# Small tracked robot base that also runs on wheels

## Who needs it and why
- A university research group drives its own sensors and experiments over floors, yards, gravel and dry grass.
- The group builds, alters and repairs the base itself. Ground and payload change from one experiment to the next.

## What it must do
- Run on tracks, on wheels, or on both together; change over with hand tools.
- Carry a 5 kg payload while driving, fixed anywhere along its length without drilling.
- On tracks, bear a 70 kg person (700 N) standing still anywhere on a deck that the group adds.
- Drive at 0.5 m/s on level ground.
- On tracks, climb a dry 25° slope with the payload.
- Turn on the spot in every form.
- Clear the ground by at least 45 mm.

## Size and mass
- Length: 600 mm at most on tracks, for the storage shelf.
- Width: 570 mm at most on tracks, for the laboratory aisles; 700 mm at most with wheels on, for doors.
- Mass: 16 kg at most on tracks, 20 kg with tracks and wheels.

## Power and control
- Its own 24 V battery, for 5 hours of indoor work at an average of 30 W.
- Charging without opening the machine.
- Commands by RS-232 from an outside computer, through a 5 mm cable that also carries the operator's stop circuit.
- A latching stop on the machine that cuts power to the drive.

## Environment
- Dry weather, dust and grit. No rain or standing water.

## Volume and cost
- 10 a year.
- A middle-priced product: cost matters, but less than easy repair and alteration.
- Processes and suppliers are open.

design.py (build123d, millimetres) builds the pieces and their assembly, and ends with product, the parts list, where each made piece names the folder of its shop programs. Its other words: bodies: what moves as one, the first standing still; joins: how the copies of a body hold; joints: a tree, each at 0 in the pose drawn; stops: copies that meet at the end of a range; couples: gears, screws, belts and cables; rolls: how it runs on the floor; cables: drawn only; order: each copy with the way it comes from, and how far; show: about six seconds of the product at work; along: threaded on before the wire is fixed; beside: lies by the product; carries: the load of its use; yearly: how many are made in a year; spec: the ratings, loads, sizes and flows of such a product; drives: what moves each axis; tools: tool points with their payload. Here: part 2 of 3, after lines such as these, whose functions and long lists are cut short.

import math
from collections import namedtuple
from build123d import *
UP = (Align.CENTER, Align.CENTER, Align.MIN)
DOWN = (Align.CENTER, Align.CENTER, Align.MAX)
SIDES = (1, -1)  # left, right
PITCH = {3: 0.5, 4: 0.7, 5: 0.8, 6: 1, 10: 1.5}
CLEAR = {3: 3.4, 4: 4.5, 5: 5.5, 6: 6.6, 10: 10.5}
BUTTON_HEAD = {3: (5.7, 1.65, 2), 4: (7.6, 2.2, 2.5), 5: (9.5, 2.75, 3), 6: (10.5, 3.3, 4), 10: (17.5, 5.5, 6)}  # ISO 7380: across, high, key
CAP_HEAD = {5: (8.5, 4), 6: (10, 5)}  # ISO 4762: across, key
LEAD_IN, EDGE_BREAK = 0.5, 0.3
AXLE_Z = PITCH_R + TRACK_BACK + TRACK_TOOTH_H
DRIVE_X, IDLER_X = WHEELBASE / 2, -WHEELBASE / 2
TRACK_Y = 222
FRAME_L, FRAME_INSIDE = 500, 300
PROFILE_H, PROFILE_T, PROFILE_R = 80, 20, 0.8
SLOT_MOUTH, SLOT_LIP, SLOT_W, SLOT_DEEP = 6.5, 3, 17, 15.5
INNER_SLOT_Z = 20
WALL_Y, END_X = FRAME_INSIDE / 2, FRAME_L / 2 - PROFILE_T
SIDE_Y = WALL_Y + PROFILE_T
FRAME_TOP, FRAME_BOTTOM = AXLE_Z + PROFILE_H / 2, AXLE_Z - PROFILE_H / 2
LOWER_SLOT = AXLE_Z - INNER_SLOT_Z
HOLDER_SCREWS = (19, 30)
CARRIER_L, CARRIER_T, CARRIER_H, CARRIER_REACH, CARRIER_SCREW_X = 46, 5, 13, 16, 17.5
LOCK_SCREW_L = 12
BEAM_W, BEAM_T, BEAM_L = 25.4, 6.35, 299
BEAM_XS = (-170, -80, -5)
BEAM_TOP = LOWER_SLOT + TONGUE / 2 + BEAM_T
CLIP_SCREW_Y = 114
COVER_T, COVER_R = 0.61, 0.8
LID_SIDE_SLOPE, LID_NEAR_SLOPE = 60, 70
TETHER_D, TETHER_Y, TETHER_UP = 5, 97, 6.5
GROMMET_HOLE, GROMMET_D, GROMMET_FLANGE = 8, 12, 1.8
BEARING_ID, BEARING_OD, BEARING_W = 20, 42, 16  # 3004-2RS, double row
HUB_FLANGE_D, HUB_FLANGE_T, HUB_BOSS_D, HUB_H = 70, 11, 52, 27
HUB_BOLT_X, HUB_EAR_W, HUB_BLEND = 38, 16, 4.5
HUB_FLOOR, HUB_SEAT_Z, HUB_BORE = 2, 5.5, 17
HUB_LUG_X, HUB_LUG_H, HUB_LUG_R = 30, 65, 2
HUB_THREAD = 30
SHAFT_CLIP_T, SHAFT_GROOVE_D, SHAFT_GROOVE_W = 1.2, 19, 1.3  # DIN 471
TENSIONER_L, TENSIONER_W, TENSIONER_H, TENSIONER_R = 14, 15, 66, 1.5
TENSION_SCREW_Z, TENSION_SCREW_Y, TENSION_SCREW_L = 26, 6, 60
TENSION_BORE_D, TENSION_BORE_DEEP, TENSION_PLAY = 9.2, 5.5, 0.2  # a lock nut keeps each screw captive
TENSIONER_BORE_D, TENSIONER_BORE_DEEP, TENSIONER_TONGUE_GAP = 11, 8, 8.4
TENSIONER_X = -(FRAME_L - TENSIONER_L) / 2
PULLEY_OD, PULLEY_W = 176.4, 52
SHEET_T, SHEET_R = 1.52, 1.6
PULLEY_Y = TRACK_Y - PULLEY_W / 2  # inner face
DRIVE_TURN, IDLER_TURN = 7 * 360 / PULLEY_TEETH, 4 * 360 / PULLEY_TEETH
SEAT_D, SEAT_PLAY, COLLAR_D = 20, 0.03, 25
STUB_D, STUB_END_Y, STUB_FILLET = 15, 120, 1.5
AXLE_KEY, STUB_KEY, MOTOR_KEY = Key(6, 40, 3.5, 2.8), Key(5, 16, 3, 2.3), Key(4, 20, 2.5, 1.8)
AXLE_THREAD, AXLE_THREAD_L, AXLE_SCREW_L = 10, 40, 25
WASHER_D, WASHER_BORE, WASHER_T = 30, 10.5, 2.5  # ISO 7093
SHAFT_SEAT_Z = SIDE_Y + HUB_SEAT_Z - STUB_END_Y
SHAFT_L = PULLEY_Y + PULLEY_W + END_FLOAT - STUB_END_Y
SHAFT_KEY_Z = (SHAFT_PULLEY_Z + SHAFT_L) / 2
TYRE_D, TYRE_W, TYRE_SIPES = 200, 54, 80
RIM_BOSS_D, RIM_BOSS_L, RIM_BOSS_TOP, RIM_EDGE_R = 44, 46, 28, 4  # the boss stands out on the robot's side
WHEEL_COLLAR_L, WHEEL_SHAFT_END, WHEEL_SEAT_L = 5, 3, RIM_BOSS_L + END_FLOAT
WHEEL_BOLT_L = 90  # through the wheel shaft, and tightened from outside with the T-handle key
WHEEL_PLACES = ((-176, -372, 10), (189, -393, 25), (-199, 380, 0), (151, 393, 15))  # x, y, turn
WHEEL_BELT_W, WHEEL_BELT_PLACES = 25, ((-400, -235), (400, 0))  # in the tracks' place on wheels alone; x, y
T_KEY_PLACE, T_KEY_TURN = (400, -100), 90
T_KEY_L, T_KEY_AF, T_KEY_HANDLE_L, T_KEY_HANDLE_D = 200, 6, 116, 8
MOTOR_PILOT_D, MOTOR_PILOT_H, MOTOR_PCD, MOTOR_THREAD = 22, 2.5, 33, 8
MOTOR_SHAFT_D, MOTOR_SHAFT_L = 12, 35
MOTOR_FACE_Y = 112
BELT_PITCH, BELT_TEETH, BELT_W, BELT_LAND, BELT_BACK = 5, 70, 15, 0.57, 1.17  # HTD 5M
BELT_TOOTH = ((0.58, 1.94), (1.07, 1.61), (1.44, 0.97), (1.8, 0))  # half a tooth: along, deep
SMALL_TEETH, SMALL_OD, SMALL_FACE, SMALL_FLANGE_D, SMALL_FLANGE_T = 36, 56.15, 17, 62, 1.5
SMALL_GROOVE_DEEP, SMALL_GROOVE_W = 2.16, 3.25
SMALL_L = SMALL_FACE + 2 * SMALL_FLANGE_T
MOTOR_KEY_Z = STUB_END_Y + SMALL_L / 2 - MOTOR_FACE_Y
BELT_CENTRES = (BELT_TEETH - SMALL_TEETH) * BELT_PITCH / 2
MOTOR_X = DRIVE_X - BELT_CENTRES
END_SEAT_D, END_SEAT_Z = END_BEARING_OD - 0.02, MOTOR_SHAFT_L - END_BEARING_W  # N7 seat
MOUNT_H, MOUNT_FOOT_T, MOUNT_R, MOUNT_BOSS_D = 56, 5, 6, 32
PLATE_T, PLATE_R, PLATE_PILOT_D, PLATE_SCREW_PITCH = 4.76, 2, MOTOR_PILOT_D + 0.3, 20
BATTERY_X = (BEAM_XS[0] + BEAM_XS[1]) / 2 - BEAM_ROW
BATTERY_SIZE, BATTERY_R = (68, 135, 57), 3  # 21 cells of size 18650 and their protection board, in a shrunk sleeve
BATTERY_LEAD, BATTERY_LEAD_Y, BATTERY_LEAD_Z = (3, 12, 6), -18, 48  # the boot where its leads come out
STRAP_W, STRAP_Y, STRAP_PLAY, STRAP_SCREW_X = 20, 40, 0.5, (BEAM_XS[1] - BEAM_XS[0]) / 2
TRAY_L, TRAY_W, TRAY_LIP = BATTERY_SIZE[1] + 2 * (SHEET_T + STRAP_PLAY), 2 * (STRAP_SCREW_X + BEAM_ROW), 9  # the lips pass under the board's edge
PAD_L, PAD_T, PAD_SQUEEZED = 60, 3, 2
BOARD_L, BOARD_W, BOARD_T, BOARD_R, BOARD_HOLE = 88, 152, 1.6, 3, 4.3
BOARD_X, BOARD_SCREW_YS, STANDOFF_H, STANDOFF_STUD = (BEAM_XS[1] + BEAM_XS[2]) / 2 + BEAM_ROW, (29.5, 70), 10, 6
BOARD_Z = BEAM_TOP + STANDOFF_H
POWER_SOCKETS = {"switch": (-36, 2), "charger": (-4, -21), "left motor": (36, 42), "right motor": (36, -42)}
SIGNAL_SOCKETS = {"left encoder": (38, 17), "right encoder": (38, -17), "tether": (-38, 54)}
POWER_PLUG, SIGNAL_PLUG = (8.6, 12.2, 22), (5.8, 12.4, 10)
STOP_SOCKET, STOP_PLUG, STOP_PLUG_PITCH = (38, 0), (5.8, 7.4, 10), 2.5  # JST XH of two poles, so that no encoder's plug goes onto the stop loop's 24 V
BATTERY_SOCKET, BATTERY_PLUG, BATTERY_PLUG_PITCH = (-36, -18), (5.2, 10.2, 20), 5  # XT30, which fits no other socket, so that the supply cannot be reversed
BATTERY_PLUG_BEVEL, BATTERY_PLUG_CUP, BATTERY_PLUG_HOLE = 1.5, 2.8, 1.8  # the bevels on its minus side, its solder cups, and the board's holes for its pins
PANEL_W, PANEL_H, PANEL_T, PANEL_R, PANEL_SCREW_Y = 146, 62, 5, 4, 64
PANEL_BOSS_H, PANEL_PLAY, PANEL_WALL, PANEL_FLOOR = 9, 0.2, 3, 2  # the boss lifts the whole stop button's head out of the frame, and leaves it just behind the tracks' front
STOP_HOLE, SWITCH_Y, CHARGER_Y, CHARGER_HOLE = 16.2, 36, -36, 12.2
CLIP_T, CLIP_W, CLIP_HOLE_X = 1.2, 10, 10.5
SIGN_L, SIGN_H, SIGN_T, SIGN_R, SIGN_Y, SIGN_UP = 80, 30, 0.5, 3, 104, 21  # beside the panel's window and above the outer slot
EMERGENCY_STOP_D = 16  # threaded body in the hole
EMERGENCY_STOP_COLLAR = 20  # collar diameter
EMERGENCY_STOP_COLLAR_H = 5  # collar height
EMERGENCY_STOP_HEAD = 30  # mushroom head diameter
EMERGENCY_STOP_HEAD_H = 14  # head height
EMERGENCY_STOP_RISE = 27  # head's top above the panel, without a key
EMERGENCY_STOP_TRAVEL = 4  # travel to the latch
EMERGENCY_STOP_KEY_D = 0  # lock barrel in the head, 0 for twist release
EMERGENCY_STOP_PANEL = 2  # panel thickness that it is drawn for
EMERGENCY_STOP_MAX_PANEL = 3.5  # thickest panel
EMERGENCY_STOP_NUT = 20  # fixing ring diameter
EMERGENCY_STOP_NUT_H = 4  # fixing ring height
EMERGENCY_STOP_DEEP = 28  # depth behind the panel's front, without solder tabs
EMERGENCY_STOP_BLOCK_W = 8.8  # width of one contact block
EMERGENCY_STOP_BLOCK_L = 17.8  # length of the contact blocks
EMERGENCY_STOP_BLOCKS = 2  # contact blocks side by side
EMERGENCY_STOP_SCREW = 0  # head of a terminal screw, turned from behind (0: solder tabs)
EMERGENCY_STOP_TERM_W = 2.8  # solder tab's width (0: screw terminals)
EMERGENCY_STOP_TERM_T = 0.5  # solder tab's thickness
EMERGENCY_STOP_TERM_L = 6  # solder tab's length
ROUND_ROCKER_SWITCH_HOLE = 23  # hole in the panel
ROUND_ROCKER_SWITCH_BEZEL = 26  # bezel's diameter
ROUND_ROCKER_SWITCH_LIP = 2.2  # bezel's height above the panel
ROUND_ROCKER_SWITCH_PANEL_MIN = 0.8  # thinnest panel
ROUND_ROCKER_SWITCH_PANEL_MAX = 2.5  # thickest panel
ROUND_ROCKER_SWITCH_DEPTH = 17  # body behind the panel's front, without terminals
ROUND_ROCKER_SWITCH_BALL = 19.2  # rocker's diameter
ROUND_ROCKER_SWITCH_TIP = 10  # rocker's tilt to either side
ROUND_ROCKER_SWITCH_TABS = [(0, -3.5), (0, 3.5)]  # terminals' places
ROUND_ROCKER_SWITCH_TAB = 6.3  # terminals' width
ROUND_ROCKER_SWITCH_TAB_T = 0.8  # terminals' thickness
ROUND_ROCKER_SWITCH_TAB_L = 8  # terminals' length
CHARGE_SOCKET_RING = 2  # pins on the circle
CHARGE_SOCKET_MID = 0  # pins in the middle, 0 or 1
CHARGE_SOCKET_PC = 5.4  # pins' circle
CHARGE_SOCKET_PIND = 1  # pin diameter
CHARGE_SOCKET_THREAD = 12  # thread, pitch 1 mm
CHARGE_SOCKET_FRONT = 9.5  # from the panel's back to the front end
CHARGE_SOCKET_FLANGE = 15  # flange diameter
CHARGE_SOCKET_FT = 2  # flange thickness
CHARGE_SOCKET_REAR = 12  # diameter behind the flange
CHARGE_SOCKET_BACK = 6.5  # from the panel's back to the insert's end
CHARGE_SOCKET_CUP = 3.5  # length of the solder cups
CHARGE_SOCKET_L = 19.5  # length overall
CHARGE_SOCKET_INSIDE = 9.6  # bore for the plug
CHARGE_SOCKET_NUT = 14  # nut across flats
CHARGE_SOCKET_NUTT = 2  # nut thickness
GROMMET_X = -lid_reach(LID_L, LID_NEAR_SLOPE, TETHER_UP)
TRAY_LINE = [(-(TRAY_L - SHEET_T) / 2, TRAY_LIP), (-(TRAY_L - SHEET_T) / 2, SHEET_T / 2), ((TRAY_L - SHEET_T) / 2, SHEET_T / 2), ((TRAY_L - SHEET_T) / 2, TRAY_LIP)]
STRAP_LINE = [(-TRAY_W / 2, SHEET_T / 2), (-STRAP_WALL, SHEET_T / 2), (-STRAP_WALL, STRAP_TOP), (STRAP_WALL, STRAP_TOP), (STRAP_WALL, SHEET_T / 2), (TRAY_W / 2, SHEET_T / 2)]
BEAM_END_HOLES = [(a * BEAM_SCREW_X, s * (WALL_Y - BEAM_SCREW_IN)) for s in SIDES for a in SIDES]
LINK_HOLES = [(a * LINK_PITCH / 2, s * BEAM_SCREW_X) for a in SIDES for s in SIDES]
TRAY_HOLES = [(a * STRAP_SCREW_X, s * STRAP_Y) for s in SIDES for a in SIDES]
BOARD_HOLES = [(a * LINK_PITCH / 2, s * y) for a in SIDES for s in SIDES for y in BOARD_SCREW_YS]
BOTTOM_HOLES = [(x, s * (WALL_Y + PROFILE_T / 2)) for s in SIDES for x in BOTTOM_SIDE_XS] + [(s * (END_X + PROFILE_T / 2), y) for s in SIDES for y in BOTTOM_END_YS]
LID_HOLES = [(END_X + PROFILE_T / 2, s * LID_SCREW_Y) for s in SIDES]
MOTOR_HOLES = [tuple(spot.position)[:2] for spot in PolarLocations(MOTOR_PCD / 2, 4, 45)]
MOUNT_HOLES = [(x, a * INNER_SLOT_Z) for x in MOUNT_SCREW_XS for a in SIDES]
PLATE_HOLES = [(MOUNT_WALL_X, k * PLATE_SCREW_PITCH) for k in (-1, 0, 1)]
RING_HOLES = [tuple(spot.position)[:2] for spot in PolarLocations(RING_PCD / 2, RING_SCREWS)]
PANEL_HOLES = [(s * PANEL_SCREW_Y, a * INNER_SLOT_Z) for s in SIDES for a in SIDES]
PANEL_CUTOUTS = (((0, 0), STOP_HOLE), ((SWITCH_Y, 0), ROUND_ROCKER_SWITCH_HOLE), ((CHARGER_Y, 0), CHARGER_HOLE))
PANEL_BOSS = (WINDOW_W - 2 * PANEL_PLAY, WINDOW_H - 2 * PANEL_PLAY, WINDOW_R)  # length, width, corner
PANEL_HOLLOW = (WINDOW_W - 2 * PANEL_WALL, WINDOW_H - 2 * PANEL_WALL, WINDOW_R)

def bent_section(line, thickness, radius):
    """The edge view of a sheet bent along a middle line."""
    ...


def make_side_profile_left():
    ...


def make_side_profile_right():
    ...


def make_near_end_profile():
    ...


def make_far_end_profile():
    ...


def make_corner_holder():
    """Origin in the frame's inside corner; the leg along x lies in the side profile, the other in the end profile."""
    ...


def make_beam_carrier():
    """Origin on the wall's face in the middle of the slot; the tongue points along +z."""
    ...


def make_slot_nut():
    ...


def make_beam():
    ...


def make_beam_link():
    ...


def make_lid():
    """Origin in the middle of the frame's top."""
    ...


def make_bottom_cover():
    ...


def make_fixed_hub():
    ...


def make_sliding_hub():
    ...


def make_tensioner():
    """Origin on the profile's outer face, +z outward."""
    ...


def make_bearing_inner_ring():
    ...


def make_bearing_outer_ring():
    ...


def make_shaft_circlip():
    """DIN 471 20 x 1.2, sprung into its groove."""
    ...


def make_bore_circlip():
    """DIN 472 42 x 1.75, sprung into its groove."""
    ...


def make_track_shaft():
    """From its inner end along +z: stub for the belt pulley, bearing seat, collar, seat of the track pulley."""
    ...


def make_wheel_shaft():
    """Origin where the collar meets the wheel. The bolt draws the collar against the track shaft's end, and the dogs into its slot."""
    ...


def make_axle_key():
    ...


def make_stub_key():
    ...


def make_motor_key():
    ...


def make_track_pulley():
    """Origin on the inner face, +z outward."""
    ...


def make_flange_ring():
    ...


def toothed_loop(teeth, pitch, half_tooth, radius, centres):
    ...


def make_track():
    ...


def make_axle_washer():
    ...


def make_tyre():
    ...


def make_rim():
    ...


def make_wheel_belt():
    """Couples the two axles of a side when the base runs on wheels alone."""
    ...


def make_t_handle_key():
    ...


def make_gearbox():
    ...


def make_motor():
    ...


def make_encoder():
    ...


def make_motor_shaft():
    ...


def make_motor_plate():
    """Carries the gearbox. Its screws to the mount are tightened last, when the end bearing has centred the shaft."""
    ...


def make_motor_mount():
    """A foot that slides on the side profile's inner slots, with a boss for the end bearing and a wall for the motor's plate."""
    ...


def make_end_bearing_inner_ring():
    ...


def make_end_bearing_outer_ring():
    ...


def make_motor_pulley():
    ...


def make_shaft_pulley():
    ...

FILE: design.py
def make_motor_belt():
    radius = SMALL_TEETH * BELT_PITCH / math.tau
    with BuildPart() as belt:
        with BuildSketch():
            SlotCenterToCenter(BELT_CENTRES, 2 * (radius + BELT_BACK))
            Polygon(*toothed_loop(BELT_TEETH, BELT_PITCH, [(u, -BELT_LAND - deep) for u, deep in BELT_TOOTH], radius, BELT_CENTRES), align=None, mode=Mode.SUBTRACT)
        extrude(amount=BELT_W / 2, both=True)
    return belt.part


# ---------------------------------------------------------------- Battery, board and switches

def make_battery():
    """The pack lies across the robot, its leads toward +x."""
    with BuildPart() as battery:
        Box(*BATTERY_SIZE, align=UP)
        fillet(battery.edges(), BATTERY_R)
        with Locations((BATTERY_SIZE[0] / 2, BATTERY_LEAD_Y, BATTERY_LEAD_Z)):
            Box(*BATTERY_LEAD, align=(Align.MIN, Align.CENTER, Align.CENTER))
    return battery.part


def make_battery_tray():
    with BuildPart() as tray:
        with BuildSketch(Plane.YZ):
            add(bent_section(TRAY_LINE, SHEET_T, SHEET_R))
        extrude(amount=TRAY_W / 2, both=True)
        with Locations(*TRAY_HOLES):
            Hole(CLEAR[4] / 2)
    return tray.part


def make_battery_strap():
    with BuildPart() as strap:
        with BuildSketch(Plane.XZ):
            add(bent_section(STRAP_LINE, SHEET_T, SHEET_R))
        extrude(amount=STRAP_W / 2, both=True)
        with GridLocations(2 * STRAP_SCREW_X, 0, 2, 1):
            Hole(CLEAR[4] / 2)
    return strap.part


def make_battery_pad():
    with BuildPart() as pad:
        Box(PAD_L, STRAP_W, PAD_T, align=DOWN)
    return pad.part


def make_main_board():
    with BuildPart() as board:
        with BuildSketch():
            RectangleRounded(BOARD_L, BOARD_W, BOARD_R)
            with Locations(*BOARD_HOLES):
                Circle(BOARD_HOLE / 2, mode=Mode.SUBTRACT)
            with Locations(BATTERY_SOCKET), GridLocations(0, BATTERY_PLUG_PITCH, 1, 2):
                Circle(BATTERY_PLUG_HOLE / 2, mode=Mode.SUBTRACT)
        extrude(amount=BOARD_T)
    return board.part


def make_standoff():
    with BuildPart() as standoff:
        with BuildSketch():
            RegularPolygon(7 / 2, 6, major_radius=False)
        extrude(amount=STANDOFF_H)
        Cylinder(4 / 2, STANDOFF_STUD, align=DOWN)
        with Locations((0, 0, STANDOFF_H)):
            Hole(4 / 2, 7)
    return standoff.part


def plug(size, poles):
    """A keyed socket on the board with its plug in."""
    across, along, high = size
    with BuildPart() as pair:
        Box(across, along, 0.6 * high, align=UP)
        Box(across - 1.6, along - 1.6, high, align=UP)
        with Locations((0, 0, high)):
            with GridLocations(0, (along - 2) / poles, 1, poles):
                Hole((along - 2) / poles / 3, high / 5)
    return pair.part


def make_power_plug():
    return plug(POWER_PLUG, 2)


def make_signal_plug():
    return plug(SIGNAL_PLUG, 4)


def make_stop_plug():
    return plug(STOP_PLUG, 2)


def make_battery_plug():
    """An XT30 header with the battery's plug in; minus lies toward -y."""
    with BuildPart() as pair:
        Box(*BATTERY_PLUG, align=UP)
        chamfer(pair.edges().filter_by(Axis.Z).group_by(Axis.Y)[0], BATTERY_PLUG_BEVEL)
        with Locations((0, 0, BATTERY_PLUG[2])):
            with GridLocations(0, BATTERY_PLUG_PITCH, 1, 2):
                Hole(BATTERY_PLUG_CUP / 2, BATTERY_PLUG_CUP)
    return pair.part


def make_switch_panel():
    """Origin on the far end profile's inner face, +z outward; a hollow boss stands in the profile's window."""
    with BuildPart() as panel:
        with BuildSketch():
            RectangleRounded(PANEL_W, PANEL_H, PANEL_R)
        extrude(amount=-PANEL_T)
        with BuildSketch():
            RectangleRounded(*PANEL_BOSS)
        extrude(amount=PANEL_BOSS_H)
        chamfer(panel.edges().group_by(Axis.Z)[-1], LEAD_IN)
        with BuildSketch(Plane.XY.offset(-PANEL_T)):
            RectangleRounded(*PANEL_HOLLOW)
        extrude(amount=PANEL_T + PANEL_BOSS_H - PANEL_FLOOR, mode=Mode.SUBTRACT)
        with Locations(*PANEL_HOLES):
            Hole(CLEAR[6] / 2)
        for centre, d in PANEL_CUTOUTS:
            with Locations(centre):
                Hole(d / 2)
    return panel.part


def make_emergency_stop_body():
    with BuildPart() as body:
        Cylinder(EMERGENCY_STOP_COLLAR / 2, EMERGENCY_STOP_COLLAR_H, align=(Align.CENTER, Align.CENTER, Align.MIN))
        fillet(body.edges().group_by(Axis.Z)[-1], 1.2)
        Cylinder(EMERGENCY_STOP_D / 2, EMERGENCY_STOP_MAX_PANEL + EMERGENCY_STOP_NUT_H + 2, rotation=(180, 0, 0), align=(Align.CENTER, Align.CENTER, Align.MIN))
        with Locations((0, 0, EMERGENCY_STOP_COLLAR_H)):
            Cylinder(0.41 * EMERGENCY_STOP_D + 0.15, 2 * EMERGENCY_STOP_TRAVEL + 2, mode=Mode.SUBTRACT)  # the head's stem slides here
    return body.part


def make_emergency_stop_head():
    with BuildPart() as head:
        with Locations((0, 0, EMERGENCY_STOP_RISE - EMERGENCY_STOP_HEAD_H / 2)):
            Cylinder(EMERGENCY_STOP_HEAD / 2, EMERGENCY_STOP_HEAD_H)
        fillet(head.edges().group_by(Axis.Z)[-1], 0.5 * EMERGENCY_STOP_HEAD_H)
        fillet(head.edges().group_by(Axis.Z)[0], 1.5)
        with Locations((0, 0, EMERGENCY_STOP_COLLAR_H - 0.8)):
            Cylinder(0.41 * EMERGENCY_STOP_D, EMERGENCY_STOP_RISE - EMERGENCY_STOP_COLLAR_H - 2, align=(Align.CENTER, Align.CENTER, Align.MIN))
        if EMERGENCY_STOP_KEY_D:
            with Locations((0, 0, EMERGENCY_STOP_RISE - 1)):
                Cylinder(EMERGENCY_STOP_KEY_D / 2, 5, align=(Align.CENTER, Align.CENTER, Align.MIN))
            with Locations((0, 0, EMERGENCY_STOP_RISE + 4)):
                Box(2, 0.55 * EMERGENCY_STOP_KEY_D, 6, mode=Mode.SUBTRACT)  # keyway
        else:
            with BuildSketch(Plane.XY.offset(EMERGENCY_STOP_RISE)):  # arrows that show the way to turn
                for a in (0, 120, 240):
                    SlotArc(CenterArc((0, 0), 0.19 * EMERGENCY_STOP_HEAD, a, 60), 0.035 * EMERGENCY_STOP_HEAD)
                    with Locations(Location((0.19 * EMERGENCY_STOP_HEAD * math.cos(math.radians(a)), 0.19 * EMERGENCY_STOP_HEAD * math.sin(math.radians(a)), 0), (0, 0, a + 30))):
                        RegularPolygon(0.07 * EMERGENCY_STOP_HEAD, 3)
            extrude(amount=-0.7, mode=Mode.SUBTRACT)
    return head.part


def make_emergency_stop_nut():
    with BuildPart() as nut:
        with Locations((0, 0, -EMERGENCY_STOP_PANEL - EMERGENCY_STOP_NUT_H / 2)):
            Cylinder(EMERGENCY_STOP_NUT / 2, EMERGENCY_STOP_NUT_H)
            with PolarLocations(EMERGENCY_STOP_NUT / 2, 12):
                Cylinder(0.05 * EMERGENCY_STOP_NUT, EMERGENCY_STOP_NUT_H, mode=Mode.SUBTRACT)
            Cylinder(EMERGENCY_STOP_D / 2, EMERGENCY_STOP_NUT_H, mode=Mode.SUBTRACT)
    return nut.part


def make_emergency_stop_contacts():
    top = -EMERGENCY_STOP_MAX_PANEL - EMERGENCY_STOP_NUT_H - 2
    with BuildPart() as contacts:
        with Locations((0, 0, top - 3)):
            Box(EMERGENCY_STOP_COLLAR, EMERGENCY_STOP_COLLAR, 6)  # coupling on the body's end
        fillet(contacts.edges().filter_by(Axis.Z), 2)
        with Locations((0, 0, (top - 6 - EMERGENCY_STOP_DEEP) / 2)):
            with GridLocations(EMERGENCY_STOP_BLOCK_W, 0, EMERGENCY_STOP_BLOCKS, 1):
                Box(EMERGENCY_STOP_BLOCK_W - 0.3, EMERGENCY_STOP_BLOCK_L, EMERGENCY_STOP_DEEP + top - 6)
        if EMERGENCY_STOP_SCREW:
            with GridLocations(EMERGENCY_STOP_BLOCK_W, EMERGENCY_STOP_BLOCK_L, EMERGENCY_STOP_BLOCKS, 2):
                with Locations((0, 0, 8 - EMERGENCY_STOP_DEEP)):
                    Box(4.5, 12, 4.5, mode=Mode.SUBTRACT)  # the wire goes in at the block's end
            with GridLocations(EMERGENCY_STOP_BLOCK_W, EMERGENCY_STOP_BLOCK_L - 10, EMERGENCY_STOP_BLOCKS, 2):
                with Locations((0, 0, -EMERGENCY_STOP_DEEP)):
                    Cylinder(EMERGENCY_STOP_SCREW / 2 + 0.5, 6, mode=Mode.SUBTRACT)
                with Locations((0, 0, 2.2 - EMERGENCY_STOP_DEEP)):
                    Cylinder(EMERGENCY_STOP_SCREW / 2, 2.4)  # terminal screw, sunk
                with Locations((0, 0, 1 - EMERGENCY_STOP_DEEP)):
                    Box(EMERGENCY_STOP_SCREW, 1, 1.6, mode=Mode.SUBTRACT)
        else:
            with Locations((0, 0, -EMERGENCY_STOP_DEEP - EMERGENCY_STOP_TERM_L / 2)):
                with GridLocations(EMERGENCY_STOP_BLOCK_W, EMERGENCY_STOP_BLOCK_L - 1.6 * EMERGENCY_STOP_TERM_W, EMERGENCY_STOP_BLOCKS, 2):
                    Box(EMERGENCY_STOP_TERM_W, EMERGENCY_STOP_TERM_T, EMERGENCY_STOP_TERM_L)
    return contacts.part


def make_round_rocker_switch_body():
    r, down = ROUND_ROCKER_SWITCH_HOLE / 2 - 0.15, (Align.CENTER, Align.CENTER, Align.MAX)
    with BuildPart() as body:
        Cylinder(ROUND_ROCKER_SWITCH_BEZEL / 2, ROUND_ROCKER_SWITCH_LIP, align=(Align.CENTER, Align.CENTER, Align.MIN))
        fillet(body.edges().group_by(Axis.Z)[-1], ROUND_ROCKER_SWITCH_LIP / 2)
        Cylinder(r, ROUND_ROCKER_SWITCH_DEPTH, align=down)
        with BuildSketch(Plane.XZ):
            for s in (-1, 1):
                with BuildLine():
                    Polyline((s * (r - 1), -ROUND_ROCKER_SWITCH_PANEL_MIN), (s * (r + 0.15), -ROUND_ROCKER_SWITCH_PANEL_MIN), (s * (r + 0.9), -ROUND_ROCKER_SWITCH_PANEL_MAX - 0.4), (s * (r - 0.2), -ROUND_ROCKER_SWITCH_DEPTH + 1), (s * (r - 1), -ROUND_ROCKER_SWITCH_DEPTH + 1), close=True)
                make_face()
        extrude(amount=2.5, both=True)  # sprung wings: their slope grips the hole's back edge at any panel thickness
        Sphere(ROUND_ROCKER_SWITCH_BALL / 2 + 0.2, mode=Mode.SUBTRACT)  # the seat that the rocker tips in
        with Locations(*[(x, y, 0.5 - ROUND_ROCKER_SWITCH_DEPTH) for x, y in ROUND_ROCKER_SWITCH_TABS]):
            Box(ROUND_ROCKER_SWITCH_TAB, ROUND_ROCKER_SWITCH_TAB_T, ROUND_ROCKER_SWITCH_TAB_L + 0.5, align=down)
        with Locations(*[Location((x, y, 3 - ROUND_ROCKER_SWITCH_DEPTH - ROUND_ROCKER_SWITCH_TAB_L), (90, 0, 0)) for x, y in ROUND_ROCKER_SWITCH_TABS]):
            Cylinder(ROUND_ROCKER_SWITCH_TAB / 6, 2, mode=Mode.SUBTRACT)
    return body.part


def make_round_rocker_switch_rocker():
    r, up = ROUND_ROCKER_SWITCH_BALL / 2, ROUND_ROCKER_SWITCH_LIP - 0.2
    with BuildPart() as rocker:
        with Locations(Location((0, 0, 0), (ROUND_ROCKER_SWITCH_TIP, 0, 0))):
            Sphere(r)  # a ball cut to a rocker, so that it tips in its seat without a gap
            with Locations((0, 0, -r / 2)):
                Box(2 * r, 2 * r, r, align=(Align.CENTER, Align.CENTER, Align.MAX), mode=Mode.SUBTRACT)
            for side, align in ((1, Align.MIN), (-1, Align.MAX)):
                with Locations(Location((0, 0, up), (side * ROUND_ROCKER_SWITCH_TIP, 0, 0))):
                    Box(3 * r, 3 * r, 2 * r, align=(Align.CENTER, align, Align.MIN), mode=Mode.SUBTRACT)
            with Locations(Location((0, 0, up), (ROUND_ROCKER_SWITCH_TIP, 0, 0))):
                with Locations((0, r / 2, 0)):
                    Box(r / 12, r / 3, 0.4, mode=Mode.SUBTRACT)  # I
            with Locations(Location((0, 0, up), (-ROUND_ROCKER_SWITCH_TIP, 0, 0))):
                with Locations((0, -r / 2, 0)):
                    Torus(r / 6, r / 24, mode=Mode.SUBTRACT)  # O
    return rocker.part


def make_charge_socket_shell():
    with BuildPart() as shell:
        with BuildSketch(Plane.XY.offset(-CHARGE_SOCKET_BACK)):
            Circle(CHARGE_SOCKET_REAR / 2)
        extrude(amount=CHARGE_SOCKET_BACK)
        with BuildSketch(Plane.XY.offset(-CHARGE_SOCKET_FT)):
            Circle(CHARGE_SOCKET_FLANGE / 2)
        extrude(amount=CHARGE_SOCKET_FT)
        with BuildSketch():
            Circle(CHARGE_SOCKET_THREAD / 2)
        extrude(amount=CHARGE_SOCKET_FRONT)
        chamfer(shell.faces().sort_by(Axis.Z)[-1].edges(), 0.4)
        Cylinder(CHARGE_SOCKET_INSIDE / 2, 3 * CHARGE_SOCKET_L, mode=Mode.SUBTRACT)
        with Locations((0, CHARGE_SOCKET_INSIDE / 2, 0)):  # the slot for the plug's key
            Box(2.2, 1.2, CHARGE_SOCKET_FRONT + 1, align=(Align.CENTER, Align.CENTER, Align.MIN), mode=Mode.SUBTRACT)
    return shell.part


def make_charge_socket_insert():
    with BuildPart() as insert:
        with Locations((0, 0, -CHARGE_SOCKET_BACK)):
            Cylinder(CHARGE_SOCKET_INSIDE / 2 - 0.03, CHARGE_SOCKET_BACK + 1, align=(Align.CENTER, Align.CENTER, Align.MIN))
        with PolarLocations(CHARGE_SOCKET_PC / 2, CHARGE_SOCKET_RING, start_angle=90 + 180 / CHARGE_SOCKET_RING):
            Cylinder(CHARGE_SOCKET_PIND / 2 + 0.03, 3 * CHARGE_SOCKET_L, mode=Mode.SUBTRACT)
        if CHARGE_SOCKET_MID:
            Cylinder(CHARGE_SOCKET_PIND / 2 + 0.03, 3 * CHARGE_SOCKET_L, mode=Mode.SUBTRACT)
    return insert.part


def make_charge_socket_pins():
    with BuildPart() as pins:
        with BuildSketch(Plane.XY.offset(-CHARGE_SOCKET_BACK - CHARGE_SOCKET_CUP)) as ends:
            with PolarLocations(CHARGE_SOCKET_PC / 2, CHARGE_SOCKET_RING, start_angle=90 + 180 / CHARGE_SOCKET_RING):
                Circle(CHARGE_SOCKET_PIND / 2)
            if CHARGE_SOCKET_MID:
                Circle(CHARGE_SOCKET_PIND / 2)
        extrude(amount=CHARGE_SOCKET_L - 2)
        chamfer(pins.faces().group_by(Axis.Z)[-1].edges(), 0.2 * CHARGE_SOCKET_PIND)
        with BuildSketch(Plane.XY.offset(-CHARGE_SOCKET_BACK - CHARGE_SOCKET_CUP)):  # hollow ends for the solder
            with PolarLocations(CHARGE_SOCKET_PC / 2, CHARGE_SOCKET_RING, start_angle=90 + 180 / CHARGE_SOCKET_RING):
                Circle(0.32 * CHARGE_SOCKET_PIND)
            if CHARGE_SOCKET_MID:
                Circle(0.32 * CHARGE_SOCKET_PIND)
        extrude(amount=CHARGE_SOCKET_CUP - 0.5, mode=Mode.SUBTRACT)
    return pins.part


def make_charge_socket_nut():
    with BuildPart() as nut:
        with BuildSketch(Plane.XY.offset(2)):
            RegularPolygon(CHARGE_SOCKET_NUT / 2, 6, major_radius=False)
            Circle(CHARGE_SOCKET_THREAD / 2 + 0.04, mode=Mode.SUBTRACT)
        extrude(amount=CHARGE_SOCKET_NUTT)
    return nut.part


def make_grommet():
    """Origin in the middle of the sheet."""
    with BuildPart() as grommet:
        with Locations(*[(0, 0, s * (COVER_T + GROMMET_FLANGE) / 2) for s in SIDES]):
            Cylinder(GROMMET_D / 2, GROMMET_FLANGE)
        fillet(grommet.edges().filter_by(GeomType.CIRCLE), 0.6)
        Cylinder(GROMMET_HOLE / 2, COVER_T)
        Hole(TETHER_D / 2)
    return grommet.part


def make_cable_clip():
    """A closed P-clip; the cable runs along x and the screw stands at the origin."""
    with BuildPart() as clip:
        with BuildSketch(Plane.YZ):
            with Locations((-CLIP_HOLE_X, TETHER_D / 2 + CLIP_T)):
                Circle(TETHER_D / 2 + CLIP_T)
            with Locations((-CLIP_HOLE_X, 0)):
                Rectangle(CLIP_HOLE_X + CLIP_W / 2, 2 * CLIP_T, align=Align.MIN)
            with Locations((-CLIP_HOLE_X, TETHER_D / 2 + CLIP_T)):
                Circle(TETHER_D / 2, mode=Mode.SUBTRACT)
        extrude(amount=CLIP_W / 2, both=True)
        Hole(CLEAR[4] / 2)
    return clip.part


def make_sign():
    """Origin in the middle of its glued back."""
    with BuildPart() as sign:
        with BuildSketch():
            RectangleRounded(SIGN_L, SIGN_H, SIGN_R)
        extrude(amount=SIGN_T)
    return sign.part


def make_lid_nut():
    """Drop-in nut for slot 6; its shoulders lie on z = 0."""
    with BuildPart() as nut:
        Box(17, 10.6, 5, align=DOWN)
        chamfer(nut.edges().filter_by(Axis.X).group_by(Axis.Z)[0], 1.8)
        Box(17, 5.9, 0.9, align=UP)
        Hole(4 / 2)
    return nut.part


# ---------------------------------------------------------------- Screws; the shank points to -z

def make_button_screw(d, length):
    across, high, socket = BUTTON_HEAD[d]
    with BuildPart() as screw:
        with BuildSketch(Plane.XZ):
            with BuildLine():
                Polyline((0.65 * socket, high), (0, high), (0, -length), (0.4 * d, -length), (d / 2, 0.1 * d - length), (d / 2, 0), (across / 2, 0), (across / 2, 0.15 * high))
                RadiusArc((across / 2, 0.15 * high), (0.65 * socket, high), -0.55 * across)
            make_face()
        revolve(axis=Axis.Z)
        with BuildSketch(Plane.XY.offset(high)):
            RegularPolygon(socket / 2, 6, major_radius=False)
        extrude(amount=-0.6 * high, mode=Mode.SUBTRACT)
    return screw.part


def make_lid_screw():
    """ISO 7380-2 M4 x 8: its flange spans the slot's mouth under the lid's foot."""
    with BuildPart() as screw:
        add(make_button_screw(4, 8))
        Cylinder(9.4 / 2, 0.8, align=UP)
    return screw.part


def make_cap_screw(d, length):
    across, socket = CAP_HEAD[d]
    with BuildPart() as screw:
        Cylinder(across / 2, d, align=UP)
        Cylinder(d / 2, length, align=DOWN)
        ends = screw.edges().group_by(Axis.Z)
        chamfer(ends[0] + ends[-1], LEAD_IN)
        with BuildSketch(Plane.XY.offset(d)):
            RegularPolygon(socket / 2, 6, major_radius=False)
        extrude(amount=-0.55 * d, mode=Mode.SUBTRACT)
    return screw.part


def make_hub_bolt():
    """ISO 4017 M6 x 20."""
    with BuildPart() as bolt:
        Cylinder(11.5 / 2, 4, align=UP)
        chamfer(bolt.edges().filter_by(GeomType.CIRCLE), 0.6)
        with BuildSketch():
            RegularPolygon(10 / 2, 6, major_radius=False)
        extrude(amount=4, mode=Mode.INTERSECT)
        Cylinder(6 / 2, 20, align=DOWN)
        chamfer(bolt.edges().group_by(Axis.Z)[0], LEAD_IN)
    return bolt.part


def make_tension_nut():
    """ISO 7040 M5."""
    with BuildPart() as nut:
        with BuildSketch():
            RegularPolygon(8 / 2, 6, major_radius=False)
        extrude(amount=4.7)
        Cylinder(7.5 / 2, 6.2, align=UP)
        chamfer(nut.edges().group_by(Axis.Z)[-1], LEAD_IN)
        Hole(5 / 2)
    return nut.part


def make_set_screw(d, length):
    with BuildPart() as screw:
        Cylinder(d / 2, length, align=DOWN)
        chamfer(screw.edges().filter_by(GeomType.CIRCLE), LEAD_IN)
        with BuildSketch():
            RegularPolygon(d / 4, 6, major_radius=False)
        extrude(amount=-0.6 * d, mode=Mode.SUBTRACT)
    return screw.part


# ---------------------------------------------------------------- Places

def across(x, side, y, turn=0, up=0):
    """On one side of the robot with +z pointing outward, turned from forward toward up."""
    return Pos(x, side * y, AXLE_Z + up) * Rot(-90 * side, 0, 0) * Rot(0, 0, -side * turn)


def inward(x, side, y, up):
    """On one side of the robot with +z pointing inward."""
    return Pos(x, side * y, AXLE_Z + up) * Rot(90 * side, 0, 0)


def far_face(y, out):
    """On the far end with +z pointing outward and +x to the left."""
    return Location(Plane((FRAME_L / 2 + out, y, AXLE_Z), x_dir=(0, 1, 0), z_dir=(1, 0, 0)))


FLIP = Rot(180, 0, 0)
DRIVEN = [across(DRIVE_X, s, STUB_END_Y, DRIVE_TURN) for s in SIDES]
AXLES = DRIVEN + [across(IDLER_X, s, STUB_END_Y, IDLER_TURN) for s in SIDES]
PULLEYS = [axle * Pos(0, 0, PULLEY_Y - STUB_END_Y) for axle in AXLES]

RINGS = [pulley * face for pulley in PULLEYS for face in (FLIP, Pos(0, 0, PULLEY_W))]
HUBS = [across(x, s, SIDE_Y) for x in (DRIVE_X, IDLER_X) for s in SIDES]
HUB_BOLTS = [place * Pos(a * HUB_BOLT_X, 0, 0) for place in HUBS for a in SIDES]
TENSIONERS = [across(TENSIONER_X, s, SIDE_Y) for s in SIDES]
TENSION_SCREWS = [Pos(-FRAME_L / 2 + TENSION_BORE_DEEP, s * (SIDE_Y + TENSION_SCREW_Y), AXLE_Z + a * TENSION_SCREW_Z) * Rot(0, -90, 0) for s in SIDES for a in SIDES]
MOTORS = [across(MOTOR_X, s, MOTOR_FACE_Y) for s in SIDES]
MOTOR_SHAFTS = [across(MOTOR_X, s, MOTOR_FACE_Y, DRIVE_TURN) for s in SIDES]
MOTOR_PULLEYS = [across(MOTOR_X, s, STUB_END_Y, DRIVE_TURN) for s in SIDES]
MOUNT_SCREWS = [inward(MOTOR_X + x, s, WALL_Y, up) for s in SIDES for x, up in MOUNT_HOLES]
CARRIERS = [inward(x, s, WALL_Y, -INNER_SLOT_Z) for s in SIDES for x in BEAM_XS]
HOLDERS = [Location(Plane((a * END_X, s * WALL_Y, LOWER_SLOT), x_dir=(-a, 0, 0), z_dir=(0, 0, a * s))) for a in SIDES for s in SIDES]
HOLDER_SIDE_SCREWS = [place * Location((u, LOCK_SCREW_L - SLOT_DEEP, 0), (-90, 0, 0)) for place in HOLDERS for u in HOLDER_SCREWS]
HOLDER_END_SCREWS = [place * Location((LOCK_SCREW_L - SLOT_DEEP, u, 0), (0, 90, 0)) for place in HOLDERS for u in HOLDER_SCREWS]
BEAMS = [Pos(x, 0, BEAM_TOP) for x in BEAM_XS]
LINK = Pos((BEAM_XS[1] + BEAM_XS[2]) / 2, 0, BEAM_TOP - BEAM_T)
BATTERY = Pos(BATTERY_X, 0, BEAM_TOP + SHEET_T)
STRAPS = [BATTERY * Pos(0, s * STRAP_Y, 0) for s in SIDES]
BOARD = Pos(BOARD_X, 0, BOARD_Z)
CLIPS = [Pos(x, CLIP_SCREW_Y, BEAM_TOP) for x in BEAM_XS[:2]]
PANEL = far_face(0, -PROFILE_T)
PANEL_SCREWS = [PANEL * Pos(spot) * FLIP for spot in PANEL_HOLES]
STOP, SWITCH = (PANEL * Pos(y, 0, PANEL_BOSS_H) for y in (0, SWITCH_Y))
CHARGER = PANEL * Pos(CHARGER_Y, 0, PANEL_BOSS_H - PANEL_FLOOR)
GROMMET = Location((GROMMET_X, TETHER_Y, FRAME_TOP + TETHER_UP), (0, -LID_NEAR_SLOPE, 0))
SIGNS = [Rot(0, 0, turn) * far_face(SIGN_Y, 0) * Pos(0, SIGN_UP, 0) for turn in (0, 180)]  # far end, near end
WHEELS = [Pos(x, y, TYRE_W / 2) * Rot(0, 0, turn) for x, y, turn in WHEEL_PLACES]
WHEEL_SHAFTS = [wheel * Pos(0, 0, RIM_BOSS_TOP) for wheel in WHEELS]
WHEEL_BELTS = [Pos(x, y, 0) * Rot(0, 0, 90) for x, y in WHEEL_BELT_PLACES]
RADIAL = Rot(0, 90, 0)
UNDER_LIP = Pos(0, 0, -SLOT_LIP)
SLOT_NUTS = [place * UNDER_LIP for place in TENSIONERS + MOUNT_SCREWS + HUB_BOLTS + PANEL_SCREWS]
AXLE_KEYS = [shaft * Pos(SEAT_D / 2 - AXLE_KEY.sunk, 0, z) * RADIAL for shafts, z in ((AXLES, SHAFT_KEY_Z), (WHEEL_SHAFTS, -RIM_BOSS_L / 2)) for shaft in shafts]
SHAFT_CLIPS = [axle * Pos(0, 0, SHAFT_SEAT_Z - SHAFT_CLIP_T) for axle in AXLES] + [shaft * Pos(0, 0, -WHEEL_SEAT_L - SHAFT_CLIP_T) for shaft in WHEEL_SHAFTS]
STUB_KEYS = [axle * Pos(STUB_D / 2 - STUB_KEY.sunk, 0, SMALL_L / 2) * RADIAL for axle in DRIVEN]
MOTOR_KEYS = [shaft * Pos(MOTOR_SHAFT_D / 2 - MOTOR_KEY.sunk, 0, MOTOR_KEY_Z) * RADIAL for shaft in MOTOR_SHAFTS]
PULLEY_SCREWS = [place * Pos(0, 0, key.side + LOCK_SCREW_L) for places, key in ((STUB_KEYS, STUB_KEY), (MOTOR_KEYS, MOTOR_KEY)) for place in places]


def copies(piece, places):
    return [place * piece for place in places]


if __name__ == "__main__":
    m4x6, m4x8, m4x10, m4x12 = (make_button_screw(4, length) for length in (6, 8, 10, 12))
    m6x16, m5x12 = make_button_screw(6, 16), make_set_screw(5, LOCK_SCREW_L)
    assembly = Compound(children=[
        Pos(0, WALL_Y + PROFILE_T / 2, AXLE_Z) * make_side_profile_left(),  # Side profile left-1
        Pos(0, -WALL_Y - PROFILE_T / 2, AXLE_Z) * make_side_profile_right(),  # Side profile right-1
        Location((-END_X - PROFILE_T / 2, 0, AXLE_Z), (0, 0, 90)) * make_near_end_profile(),  # Near end profile-1
        Location((END_X + PROFILE_T / 2, 0, AXLE_Z), (0, 0, -90)) * make_far_end_profile(),  # Far end profile-1
        *copies(make_corner_holder(), HOLDERS),  # Corner holder
        *copies(m5x12, HOLDER_END_SCREWS + HOLDER_SIDE_SCREWS),  # Holder screw
        *copies(make_slot_nut(), SLOT_NUTS),  # Slot nut
        *copies(make_beam_carrier(), CARRIERS),  # Beam carrier
        *copies(m5x12, [place * Pos(a * CARRIER_SCREW_X, 0, LOCK_SCREW_L - SLOT_DEEP) for place in CARRIERS for a in SIDES]),  # Carrier screw
        *copies(make_beam(), BEAMS),  # Beam
        LINK * make_beam_link(),  # Beam link-1
        *copies(m4x12, [beam * Pos(spot) for beam in BEAMS for spot in BEAM_END_HOLES]),  # Beam screw
        *copies(m4x12, [LINK * Pos(x, y, -BEAM_T) * FLIP for x, y in LINK_HOLES]),  # Link screw
        Pos(0, 0, FRAME_TOP) * make_lid(),  # Lid-1
        *copies(make_lid_nut(), [Location((x, y, FRAME_TOP - SLOT_LIP), (0, 0, 90)) for x, y in LID_HOLES]),  # Lid nut
        *copies(make_lid_screw(), [Pos(x, y, FRAME_TOP + COVER_T) for x, y in LID_HOLES]),  # Lid screw
        Pos(0, 0, FRAME_BOTTOM - COVER_T) * make_bottom_cover(),  # Bottom cover-1
        *copies(m4x6, [Pos(x, y, FRAME_BOTTOM - COVER_T) * FLIP for x, y in BOTTOM_HOLES]),  # Cover screw
        *copies(make_fixed_hub(), HUBS[:2]),  # Fixed hub
        *copies(make_sliding_hub(), HUBS[2:]),  # Sliding hub
        *copies(make_hub_bolt(), [place * Pos(0, 0, HUB_FLANGE_T) for place in HUB_BOLTS]),  # Hub bolt
        *copies(make_bearing_outer_ring(), [place * Pos(0, 0, HUB_SEAT_Z) for place in HUBS]),  # Bearing outer ring
        *copies(make_bearing_inner_ring(), [place * Pos(0, 0, HUB_SEAT_Z) for place in HUBS]),  # Bearing inner ring
        *copies(make_bore_circlip(), [place * Pos(0, 0, HUB_SEAT_Z + BEARING_W) for place in HUBS]),  # Bore circlip
        *copies(make_shaft_circlip(), SHAFT_CLIPS),  # Shaft circlip
        *copies(make_tensioner(), TENSIONERS),  # Tensioner
        *copies(make_cap_screw(6, 16), [place * Pos(0, 0, TENSIONER_W - TENSIONER_BORE_DEEP) for place in TENSIONERS]),  # Tensioner screw
        *copies(make_cap_screw(5, TENSION_SCREW_L), TENSION_SCREWS),  # Tension screw
        *copies(make_tension_nut(), [place * Pos(0, 0, TENSION_BORE_DEEP - TENSIONER_L - TENSION_PLAY) * FLIP for place in TENSION_SCREWS]),  # Tension nut
        *copies(make_track_shaft(), AXLES),  # Track shaft
        *copies(make_axle_key(), AXLE_KEYS),  # Axle key
        *copies(make_track_pulley(), PULLEYS),  # Track pulley
        *copies(make_flange_ring(), RINGS),  # Flange ring
        *copies(make_button_screw(3, 10), [ring * Pos(x, y, SHEET_T) for ring in RINGS for x, y in RING_HOLES]),  # Ring screw
        *copies(make_axle_washer(), [axle * Pos(0, 0, SHAFT_L) for axle in AXLES]),  # Axle washer
        *copies(make_button_screw(AXLE_THREAD, AXLE_SCREW_L), [axle * Pos(0, 0, SHAFT_L + WASHER_T) for axle in AXLES]),  # Axle screw
        *copies(make_track(), [across(0, s, TRACK_Y) for s in SIDES]),  # Track
        *copies(make_motor_mount(), MOTORS),  # Motor mount
        *copies(m6x16, [place * Pos(0, 0, MOUNT_FOOT_T) for place in MOUNT_SCREWS]),  # Mount screw
        *copies(make_end_bearing_outer_ring(), [motor * Pos(0, 0, END_SEAT_Z) for motor in MOTORS]),  # End bearing outer ring
        *copies(make_end_bearing_inner_ring(), [motor * Pos(0, 0, END_SEAT_Z) for motor in MOTORS]),  # End bearing inner ring
        *copies(make_motor_plate(), MOTORS),  # Motor plate
        *copies(make_button_screw(5, 16), [motor * Pos(spot) * FLIP for motor in MOTORS for spot in PLATE_HOLES]),  # Plate screw
        *copies(make_gearbox(), MOTORS),  # Gearbox
        *copies(make_motor(), MOTORS),  # Motor
        *copies(make_encoder(), MOTORS),  # Encoder
        *copies(make_motor_shaft(), MOTOR_SHAFTS),  # Motor shaft
        *copies(m4x10, [motor * Pos(x, y, PLATE_T) for motor in MOTORS for x, y in MOTOR_HOLES]),  # Motor screw
        *copies(make_motor_pulley(), MOTOR_PULLEYS),  # Motor pulley
        *copies(make_shaft_pulley(), DRIVEN),  # Shaft pulley
        *copies(make_stub_key(), STUB_KEYS),  # Stub key
        *copies(make_motor_key(), MOTOR_KEYS),  # Motor key
        *copies(m5x12, PULLEY_SCREWS),  # Pulley screw
        *copies(make_motor_belt(), [across((MOTOR_X + DRIVE_X) / 2, s, STUB_END_Y + SMALL_L / 2) for s in SIDES]),  # Motor belt
        Pos(BATTERY_X, 0, BEAM_TOP) * make_battery_tray(),  # Battery tray-1
        BATTERY * make_battery(),  # Battery-1
        *copies(make_battery_strap(), STRAPS),  # Battery strap
        *copies(make_battery_pad(), [place * Pos(0, 0, BATTERY_SIZE[2] + PAD_SQUEEZED) for place in STRAPS]),  # Battery pad
        *copies(m4x8, [Pos(BATTERY_X + x, y, BEAM_TOP + 2 * SHEET_T) for x, y in TRAY_HOLES]),  # Strap screw
        *copies(make_standoff(), [BOARD * Pos(x, y, -STANDOFF_H) for x, y in BOARD_HOLES]),  # Standoff
        BOARD * make_main_board(),  # Main board-1
        *copies(m4x6, [BOARD * Pos(x, y, BOARD_T) for x, y in BOARD_HOLES]),  # Board screw
        *copies(make_power_plug(), [BOARD * Pos(x, y, BOARD_T) for x, y in POWER_SOCKETS.values()]),  # Power plug
        *copies(make_signal_plug(), [BOARD * Pos(x, y, BOARD_T) for x, y in SIGNAL_SOCKETS.values()]),  # Signal plug
        BOARD * Pos(*STOP_SOCKET, BOARD_T) * make_stop_plug(),  # Stop plug-1
        BOARD * Pos(*BATTERY_SOCKET, BOARD_T) * make_battery_plug(),  # Battery plug-1
        PANEL * make_switch_panel(),  # Switch panel-1
        *copies(m6x16, [place * Pos(0, 0, PANEL_T) for place in PANEL_SCREWS]),  # Panel screw
        STOP * make_emergency_stop_body(),  # Stop button body-1
        STOP * make_emergency_stop_head(),  # Stop button head-1
        STOP * make_emergency_stop_nut(),  # Stop button nut-1
        STOP * make_emergency_stop_contacts(),  # Stop button contacts-1
        SWITCH * make_round_rocker_switch_body(),  # Main switch body-1
        SWITCH * make_round_rocker_switch_rocker(),  # Main switch rocker-1
        CHARGER * make_charge_socket_shell(),  # Charge socket shell-1
        CHARGER * make_charge_socket_insert(),  # Charge socket insert-1
        CHARGER * make_charge_socket_pins(),  # Charge socket pins-1
        CHARGER * make_charge_socket_nut(),  # Charge socket nut-1
        *copies(make_cable_clip(), CLIPS),  # Cable clip
        *copies(m4x8, [place * Pos(0, 0, 2 * CLIP_T) for place in CLIPS]),  # Clip screw
        GROMMET * make_grommet(),  # Grommet-1
        *copies(make_sign(), SIGNS),  # Sign
        *copies(make_tyre(), WHEELS),  # Tyre
        *copies(make_rim(), WHEELS),  # Rim
        *copies(make_wheel_shaft(), WHEEL_SHAFTS),  # Wheel shaft
        *copies(make_button_screw(AXLE_THREAD, WHEEL_BOLT_L), [shaft * Pos(0, 0, -WHEEL_SEAT_L - WHEEL_SHAFT_END) * FLIP for shaft in WHEEL_SHAFTS]),  # Wheel bolt
        *copies(make_wheel_belt(), WHEEL_BELTS),  # Wheel belt
        Location((*T_KEY_PLACE, T_KEY_HANDLE_D / 2), (0, 0, T_KEY_TURN)) * make_t_handle_key(),  # T-handle key-1
    ])


def named(piece, *numbers):
    return [f"{piece}-{n}" for n in numbers]


def run(piece, first, last):
    return named(piece, *range(first, last + 1))


def put(names, way, travel, **more):
    return {"put": names, "from": list(way), "travel": travel, **more}


def spot(place, *at):
    return [round(v, 2) for v in (place * Pos(*at)).position]


def thread(d, start, end, male=False):
    return {"male": male, "d": d, "pitch": PITCH.get(d, 1), "from": list(start), "to": list(end)}


def made(folder, material, finish, **more):
    return {"folder": folder, "material": material, "finish": finish, **more}


def bought(name, material, finish, grams, **more):
    return {"bought": name, "material": material, "finish": finish, "grams": grams, **more}


ALLOY, SHEET, STEEL = "aluminium 6061-T6", "aluminium 5052-H32", "mild steel S235"
GEARMOTOR = "planetary gear motor 42 mm, 24 V, 72 rpm, 5.35 N m, 6 A stall, keyed shaft, encoder"
END_BEARING = "ball bearing 6901-2RS, 12 x 24 x 6"
BEARING = "double-row ball bearing 3004-2RS, 20 x 42 x 16"
WHEEL = "pneumatic wheel 200 x 50, bore 20 with keyway"
STOP_BUTTON = "emergency stop button 16 mm, 30 mm head, twist release, 1 NC"
MAIN_SWITCH = "round rocker switch, hole 23, on-off, 16 A 250 V"
CHARGE_SOCKET = "GX aviation connector, 12 mm panel socket, 2 pins, 125 V, 5 A"


def key_name(key):
    return f"parallel key DIN6885 A {key.side} x {key.side} x {key.length}, steel C45"


def bought_pulley(bore, key, grams):
    return bought(f"timing pulley HTD 5M, {SMALL_TEETH} teeth, {BELT_W} mm belt, no hub, bore {bore}, keyway", "aluminium", "aluminium", grams,
                  threads=[thread(5, (SMALL_OD / 2 - SMALL_GROOVE_DEEP, 0, SMALL_L / 2), (bore / 2 + key.room, 0, SMALL_L / 2))])


PIECES = {
    "Side profile left": made("side_profile_left", ALLOY, "aluminium"),
    "Side profile right": made("side_profile_right", ALLOY, "aluminium"),
    "Near end profile": made("near_end_profile", ALLOY, "aluminium"),
    "Far end profile": made("far_end_profile", ALLOY, "aluminium"),
    "Corner holder": made("corner_holder", STEEL, "zinc steel"),
    "Slot nut": made("slot_nut", STEEL, "zinc steel"),
    "Beam carrier": made("beam_carrier", STEEL, "zinc steel"),
    "Beam": made("beam", ALLOY, "aluminium"),
    "Beam link": made("beam_link", ALLOY, "aluminium"),
    "Lid": made("lid", SHEET, "bright aluminium"),
    "Bottom cover": made("bottom_cover", SHEET, "bright aluminium"),
    "Fixed hub": made("fixed_hub", ALLOY, "aluminium"),
    "Sliding hub": made("sliding_hub", ALLOY, "aluminium",
                        threads=[thread(5, *[(x - HUB_LUG_X, s * TENSION_SCREW_Z, TENSION_SCREW_Y) for x in (0, HUB_THREAD)]) for s in SIDES]),
    "Tensioner": made("tensioner", ALLOY, "aluminium"),
    "Track shaft": made("track_shaft", ALLOY, "aluminium"),
    "Wheel shaft": made("wheel_shaft", ALLOY, "aluminium"),
    "Track pulley": made("track_pulley", "PA6", "#f2f0ea plastic"),
    "Flange ring": made("flange_ring", SHEET, "aluminium"),
    "Motor mount": made("motor_mount", ALLOY, "aluminium"),
    "Motor plate": made("motor_plate", SHEET, "aluminium"),
    "Battery tray": made("battery_tray", SHEET, "aluminium"),
    "Battery strap": made("battery_strap", SHEET, "aluminium"),
    "Battery pad": made("battery_pad", "foam", "black foam"),
    "Switch panel": made("switch_panel", ALLOY, "aluminium"),
    "Main board": made("main_board", "FR4", "green"),
    "Track": bought("timing belt T10, double-sided, 50 wide, endless, 1260 long, 126 teeth", "TPU", "#b85a1e rubber", 320, flexible=True),
    "Wheel belt": bought("timing belt T10, 25 wide, endless, 1260 long, 126 teeth", "TPU", "#d9d5c8 rubber", 118, flexible=True),
    "Motor belt": bought("timing belt round-tooth 5 mm, 15 wide, endless, 350 long, 70 teeth", "rubber", "black rubber", 18, flexible=True),
    "Motor pulley": bought_pulley(MOTOR_SHAFT_D, MOTOR_KEY, 124),
    "Shaft pulley": bought_pulley(STUB_D, STUB_KEY, 120),
    "Gearbox": bought(GEARMOTOR, "steel and zinc", "steel", 222, threads=[thread(4, (x, y, 0), (x, y, -MOTOR_THREAD)) for x, y in MOTOR_HOLES]),
    "Motor": bought(GEARMOTOR, "zinc steel", "grey zinc steel", 235),
    "Encoder": bought(GEARMOTOR, "PA6", "black plastic", 12),
    "Motor shaft": bought(GEARMOTOR, "steel C45", "steel", 41),
    "Bearing outer ring": bought(BEARING, "bearing steel 100Cr6", "steel", 68),
    "Bearing inner ring": bought(BEARING, "bearing steel 100Cr6", "steel", 32),
    "End bearing outer ring": bought(END_BEARING, "bearing steel 100Cr6", "steel", 7),
    "End bearing inner ring": bought(END_BEARING, "bearing steel 100Cr6", "steel", 4),
    "Bore circlip": bought("bore circlip DIN 472 42 x 1.75, groove 44.5 x 1.85", "spring steel", "blackened spring steel", 5.4, flexible=True),
    "Shaft circlip": bought("shaft circlip DIN 471 20 x 1.2, groove 19 x 1.3", "spring steel", "blackened spring steel", 1.3, flexible=True),
    "Axle key": bought(key_name(AXLE_KEY), "steel C45", "bright steel", 10.9),
    "Stub key": bought(key_name(STUB_KEY), "steel C45", "bright steel", 2.9),
    "Motor key": bought(key_name(MOTOR_KEY), "steel C45", "bright steel", 2.4),
    "Axle washer": bought("large or penny washer ISO7093 M10, 30 x 2.5, zinc steel", "mild steel", "zinc steel", 12.2),
    "Tyre": bought(WHEEL, "rubber NR", "black rubber", 440),
    "Rim": bought(WHEEL, "PP", "#e0201c plastic", 160),
    "T-handle key": bought("T-handle hexagon key 6 x 200", "tool steel", "blackened steel", 90),
    "Battery": bought("lithium-ion battery pack 7S3P, 25.2 V, 7.5 Ah, 15 A, with protection board and thermistor, 135 x 68 x 57", "PVC", "blue plastic", 1000),
    "Standoff": bought("brass standoff M4, male-female, 10 high, stud 6 long, 7 across flats", "brass", "brass", 3.7,
                       threads=[thread(4, (0, 0, 0), (0, 0, -STANDOFF_STUD), male=True), thread(4, (0, 0, STANDOFF_H), (0, 0, STANDOFF_H - 7))]),
    "Power plug": bought("pluggable terminal block 5.08 mm, 2 poles, 16 A, header and plug", "PA6", "green plastic", 5),
    "Signal plug": bought("JST XH connector, 4 poles, header and plug", "PA6", "white plastic", 1),
    "Stop plug": bought("JST XH connector, 2 poles, header and plug", "PA6", "white plastic", 0.6),
    "Battery plug": bought("XT30 connector, 2 poles, 15 A, header and plug", "PA6", "yellow plastic", 2),
    "Stop button body": bought(STOP_BUTTON, "PA6", "black plastic", 5, threads=[thread(16, (0, 0, -9.5), (0, 0, -0.5), male=True)]),
    "Stop button head": bought(STOP_BUTTON, "PA6", "red plastic", 6),
    "Stop button nut": bought(STOP_BUTTON, "PA6", "grey plastic", 1.5, threads=[thread(16, (0, 0, -5.9), (0, 0, -2))]),
    "Stop button contacts": bought(STOP_BUTTON, "PA6", "grey plastic", 5),
    "Main switch body": bought(MAIN_SWITCH, "PA6", "black plastic", 6),
    "Main switch rocker": bought(MAIN_SWITCH, "PC", "black plastic", 2.5),
    "Charge socket shell": bought(CHARGE_SOCKET, "zinc", "nickel", 5.2, threads=[thread(CHARGE_SOCKET_THREAD, (0, 0, 0), (0, 0, CHARGE_SOCKET_FRONT), male=True)]),
    "Charge socket insert": bought(CHARGE_SOCKET, "bakelite", "black plastic", 0.6),
    "Charge socket pins": bought(CHARGE_SOCKET, "brass", "brass", 0.2),
    "Charge socket nut": bought(CHARGE_SOCKET, "brass", "nickel", 1, threads=[thread(CHARGE_SOCKET_THREAD, (0, 0, PANEL_FLOOR), (0, 0, PANEL_FLOOR + CHARGE_SOCKET_NUTT))]),
    "Grommet": bought("rubber grommet for an 8 mm hole, 8 x 5, 0.6 mm panel", "rubber", "black rubber", 0.5, flexible=True),
    "Cable clip": bought("nylon P-clip 5 mm, 10 wide, M4, black", "PA6", "black plastic", 0.6, flexible=True),
    "Sign": bought("self-adhesive polycarbonate sign, 80 x 30 x 0.5, printed on the back: Do not stand on this base while its wheels are on", "PC", "yellow plastic", 1.4),
    "Lid nut": bought("T-slot nut for profile, slot 6, M4, drop-in, steel", "mild steel", "zinc steel", 6.8, threads=[thread(4, (0, 0, 0.9), (0, 0, -5))]),
    "Tension screw": bought("fully threaded socket cap screw M5, 60 long, 8.8", "bolt steel 23MnB4", "zinc steel", 9.6, threads=[thread(5, (0, 0, 0), (0, 0, -TENSION_SCREW_L), male=True)]),
    "Lid screw": bought("flanged button head screw M4, 8 long, flange 9.4", "bolt steel 23MnB4", "zinc steel", 1.4, threads=[thread(4, (0, 0, 0), (0, 0, -8), male=True)]),
    "Ring screw": {"bought": "ISO7380 M3x10", "finish": "blackened steel"},
    **{name: {"bought": size, "finish": "zinc steel"} for size, names in {
        "ISO4026 M5x12": ("Holder screw", "Carrier screw", "Pulley screw"),
        "ISO7380 M4x6": ("Cover screw", "Board screw"), "ISO7380 M4x8": ("Strap screw", "Clip screw"), "ISO7380 M4x10": ("Motor screw",),
        "ISO7380 M4x12": ("Beam screw", "Link screw"), "ISO7380 M5x16": ("Plate screw",), "ISO7380 M6x16": ("Panel screw", "Mount screw"),
        "ISO7380 M10x25": ("Axle screw",), "ISO7380 M10x90": ("Wheel bolt",), "ISO4017 M6x20": ("Hub bolt",),
        "ISO4762 M6x16": ("Tensioner screw",), "ISO7040 M5": ("Tension nut",)}.items() for name in names},
}

BODIES, JOINTS, COUPLES, STOPS, DRIVES = {"frame": ["Side profile left-1"]}, [], [], [], []
JOINS = [["Main switch body-1", "Switch panel-1", "snap"], ["Grommet-1", "Lid-1", "snap"], ["Charge socket insert-1", "Charge socket shell-1", "crimp"]]  # the socket comes crimped
JOINS += [["Sign-1", "Far end profile-1", "glue"], ["Sign-2", "Near end profile-1", "glue"]]
for n in (1, 2):
    JOINS += [[f"Battery pad-{n}", f"Battery strap-{n}", "glue"], [f"Stub key-{n}", f"Track shaft-{n}", "press"], [f"Motor key-{n}", f"Motor shaft-{n}", "press"]]
    # The end bearing slides onto the motor's shaft with a retaining compound that can be undone, so that nothing is pressed against the gearbox
    JOINS += [[f"End bearing outer ring-{n}", f"Motor mount-{n}", "press"], [f"End bearing inner ring-{n}", f"Motor shaft-{n}", "glue"]]
PLUGS = run("Power plug", 1, len(POWER_SOCKETS)) + run("Signal plug", 1, len(SIGNAL_SOCKETS)) + ["Stop plug-1", "Battery plug-1"]
JOINS += [[name, "Main board-1", "solder"] for name in PLUGS]  # only the headers are soldered, and the plugs pull out
for n in range(1, 5):
    JOINS += [[f"Bearing inner ring-{n}", f"Track shaft-{n}", "press"], [f"Bearing outer ring-{n}", f"Fixed hub-{n}" if n < 3 else f"Sliding hub-{n - 2}", "press"]]
    JOINS += [[f"Axle key-{n}", f"Track shaft-{n}", "press"], [f"Axle key-{n + 4}", f"Wheel shaft-{n}", "press"]]
    JOINS += [[f"Shaft circlip-{n + 4}", f"Wheel shaft-{n}", "snap"],
              [f"Wheel shaft-{n}", f"Rim-{n}", "rests"]]
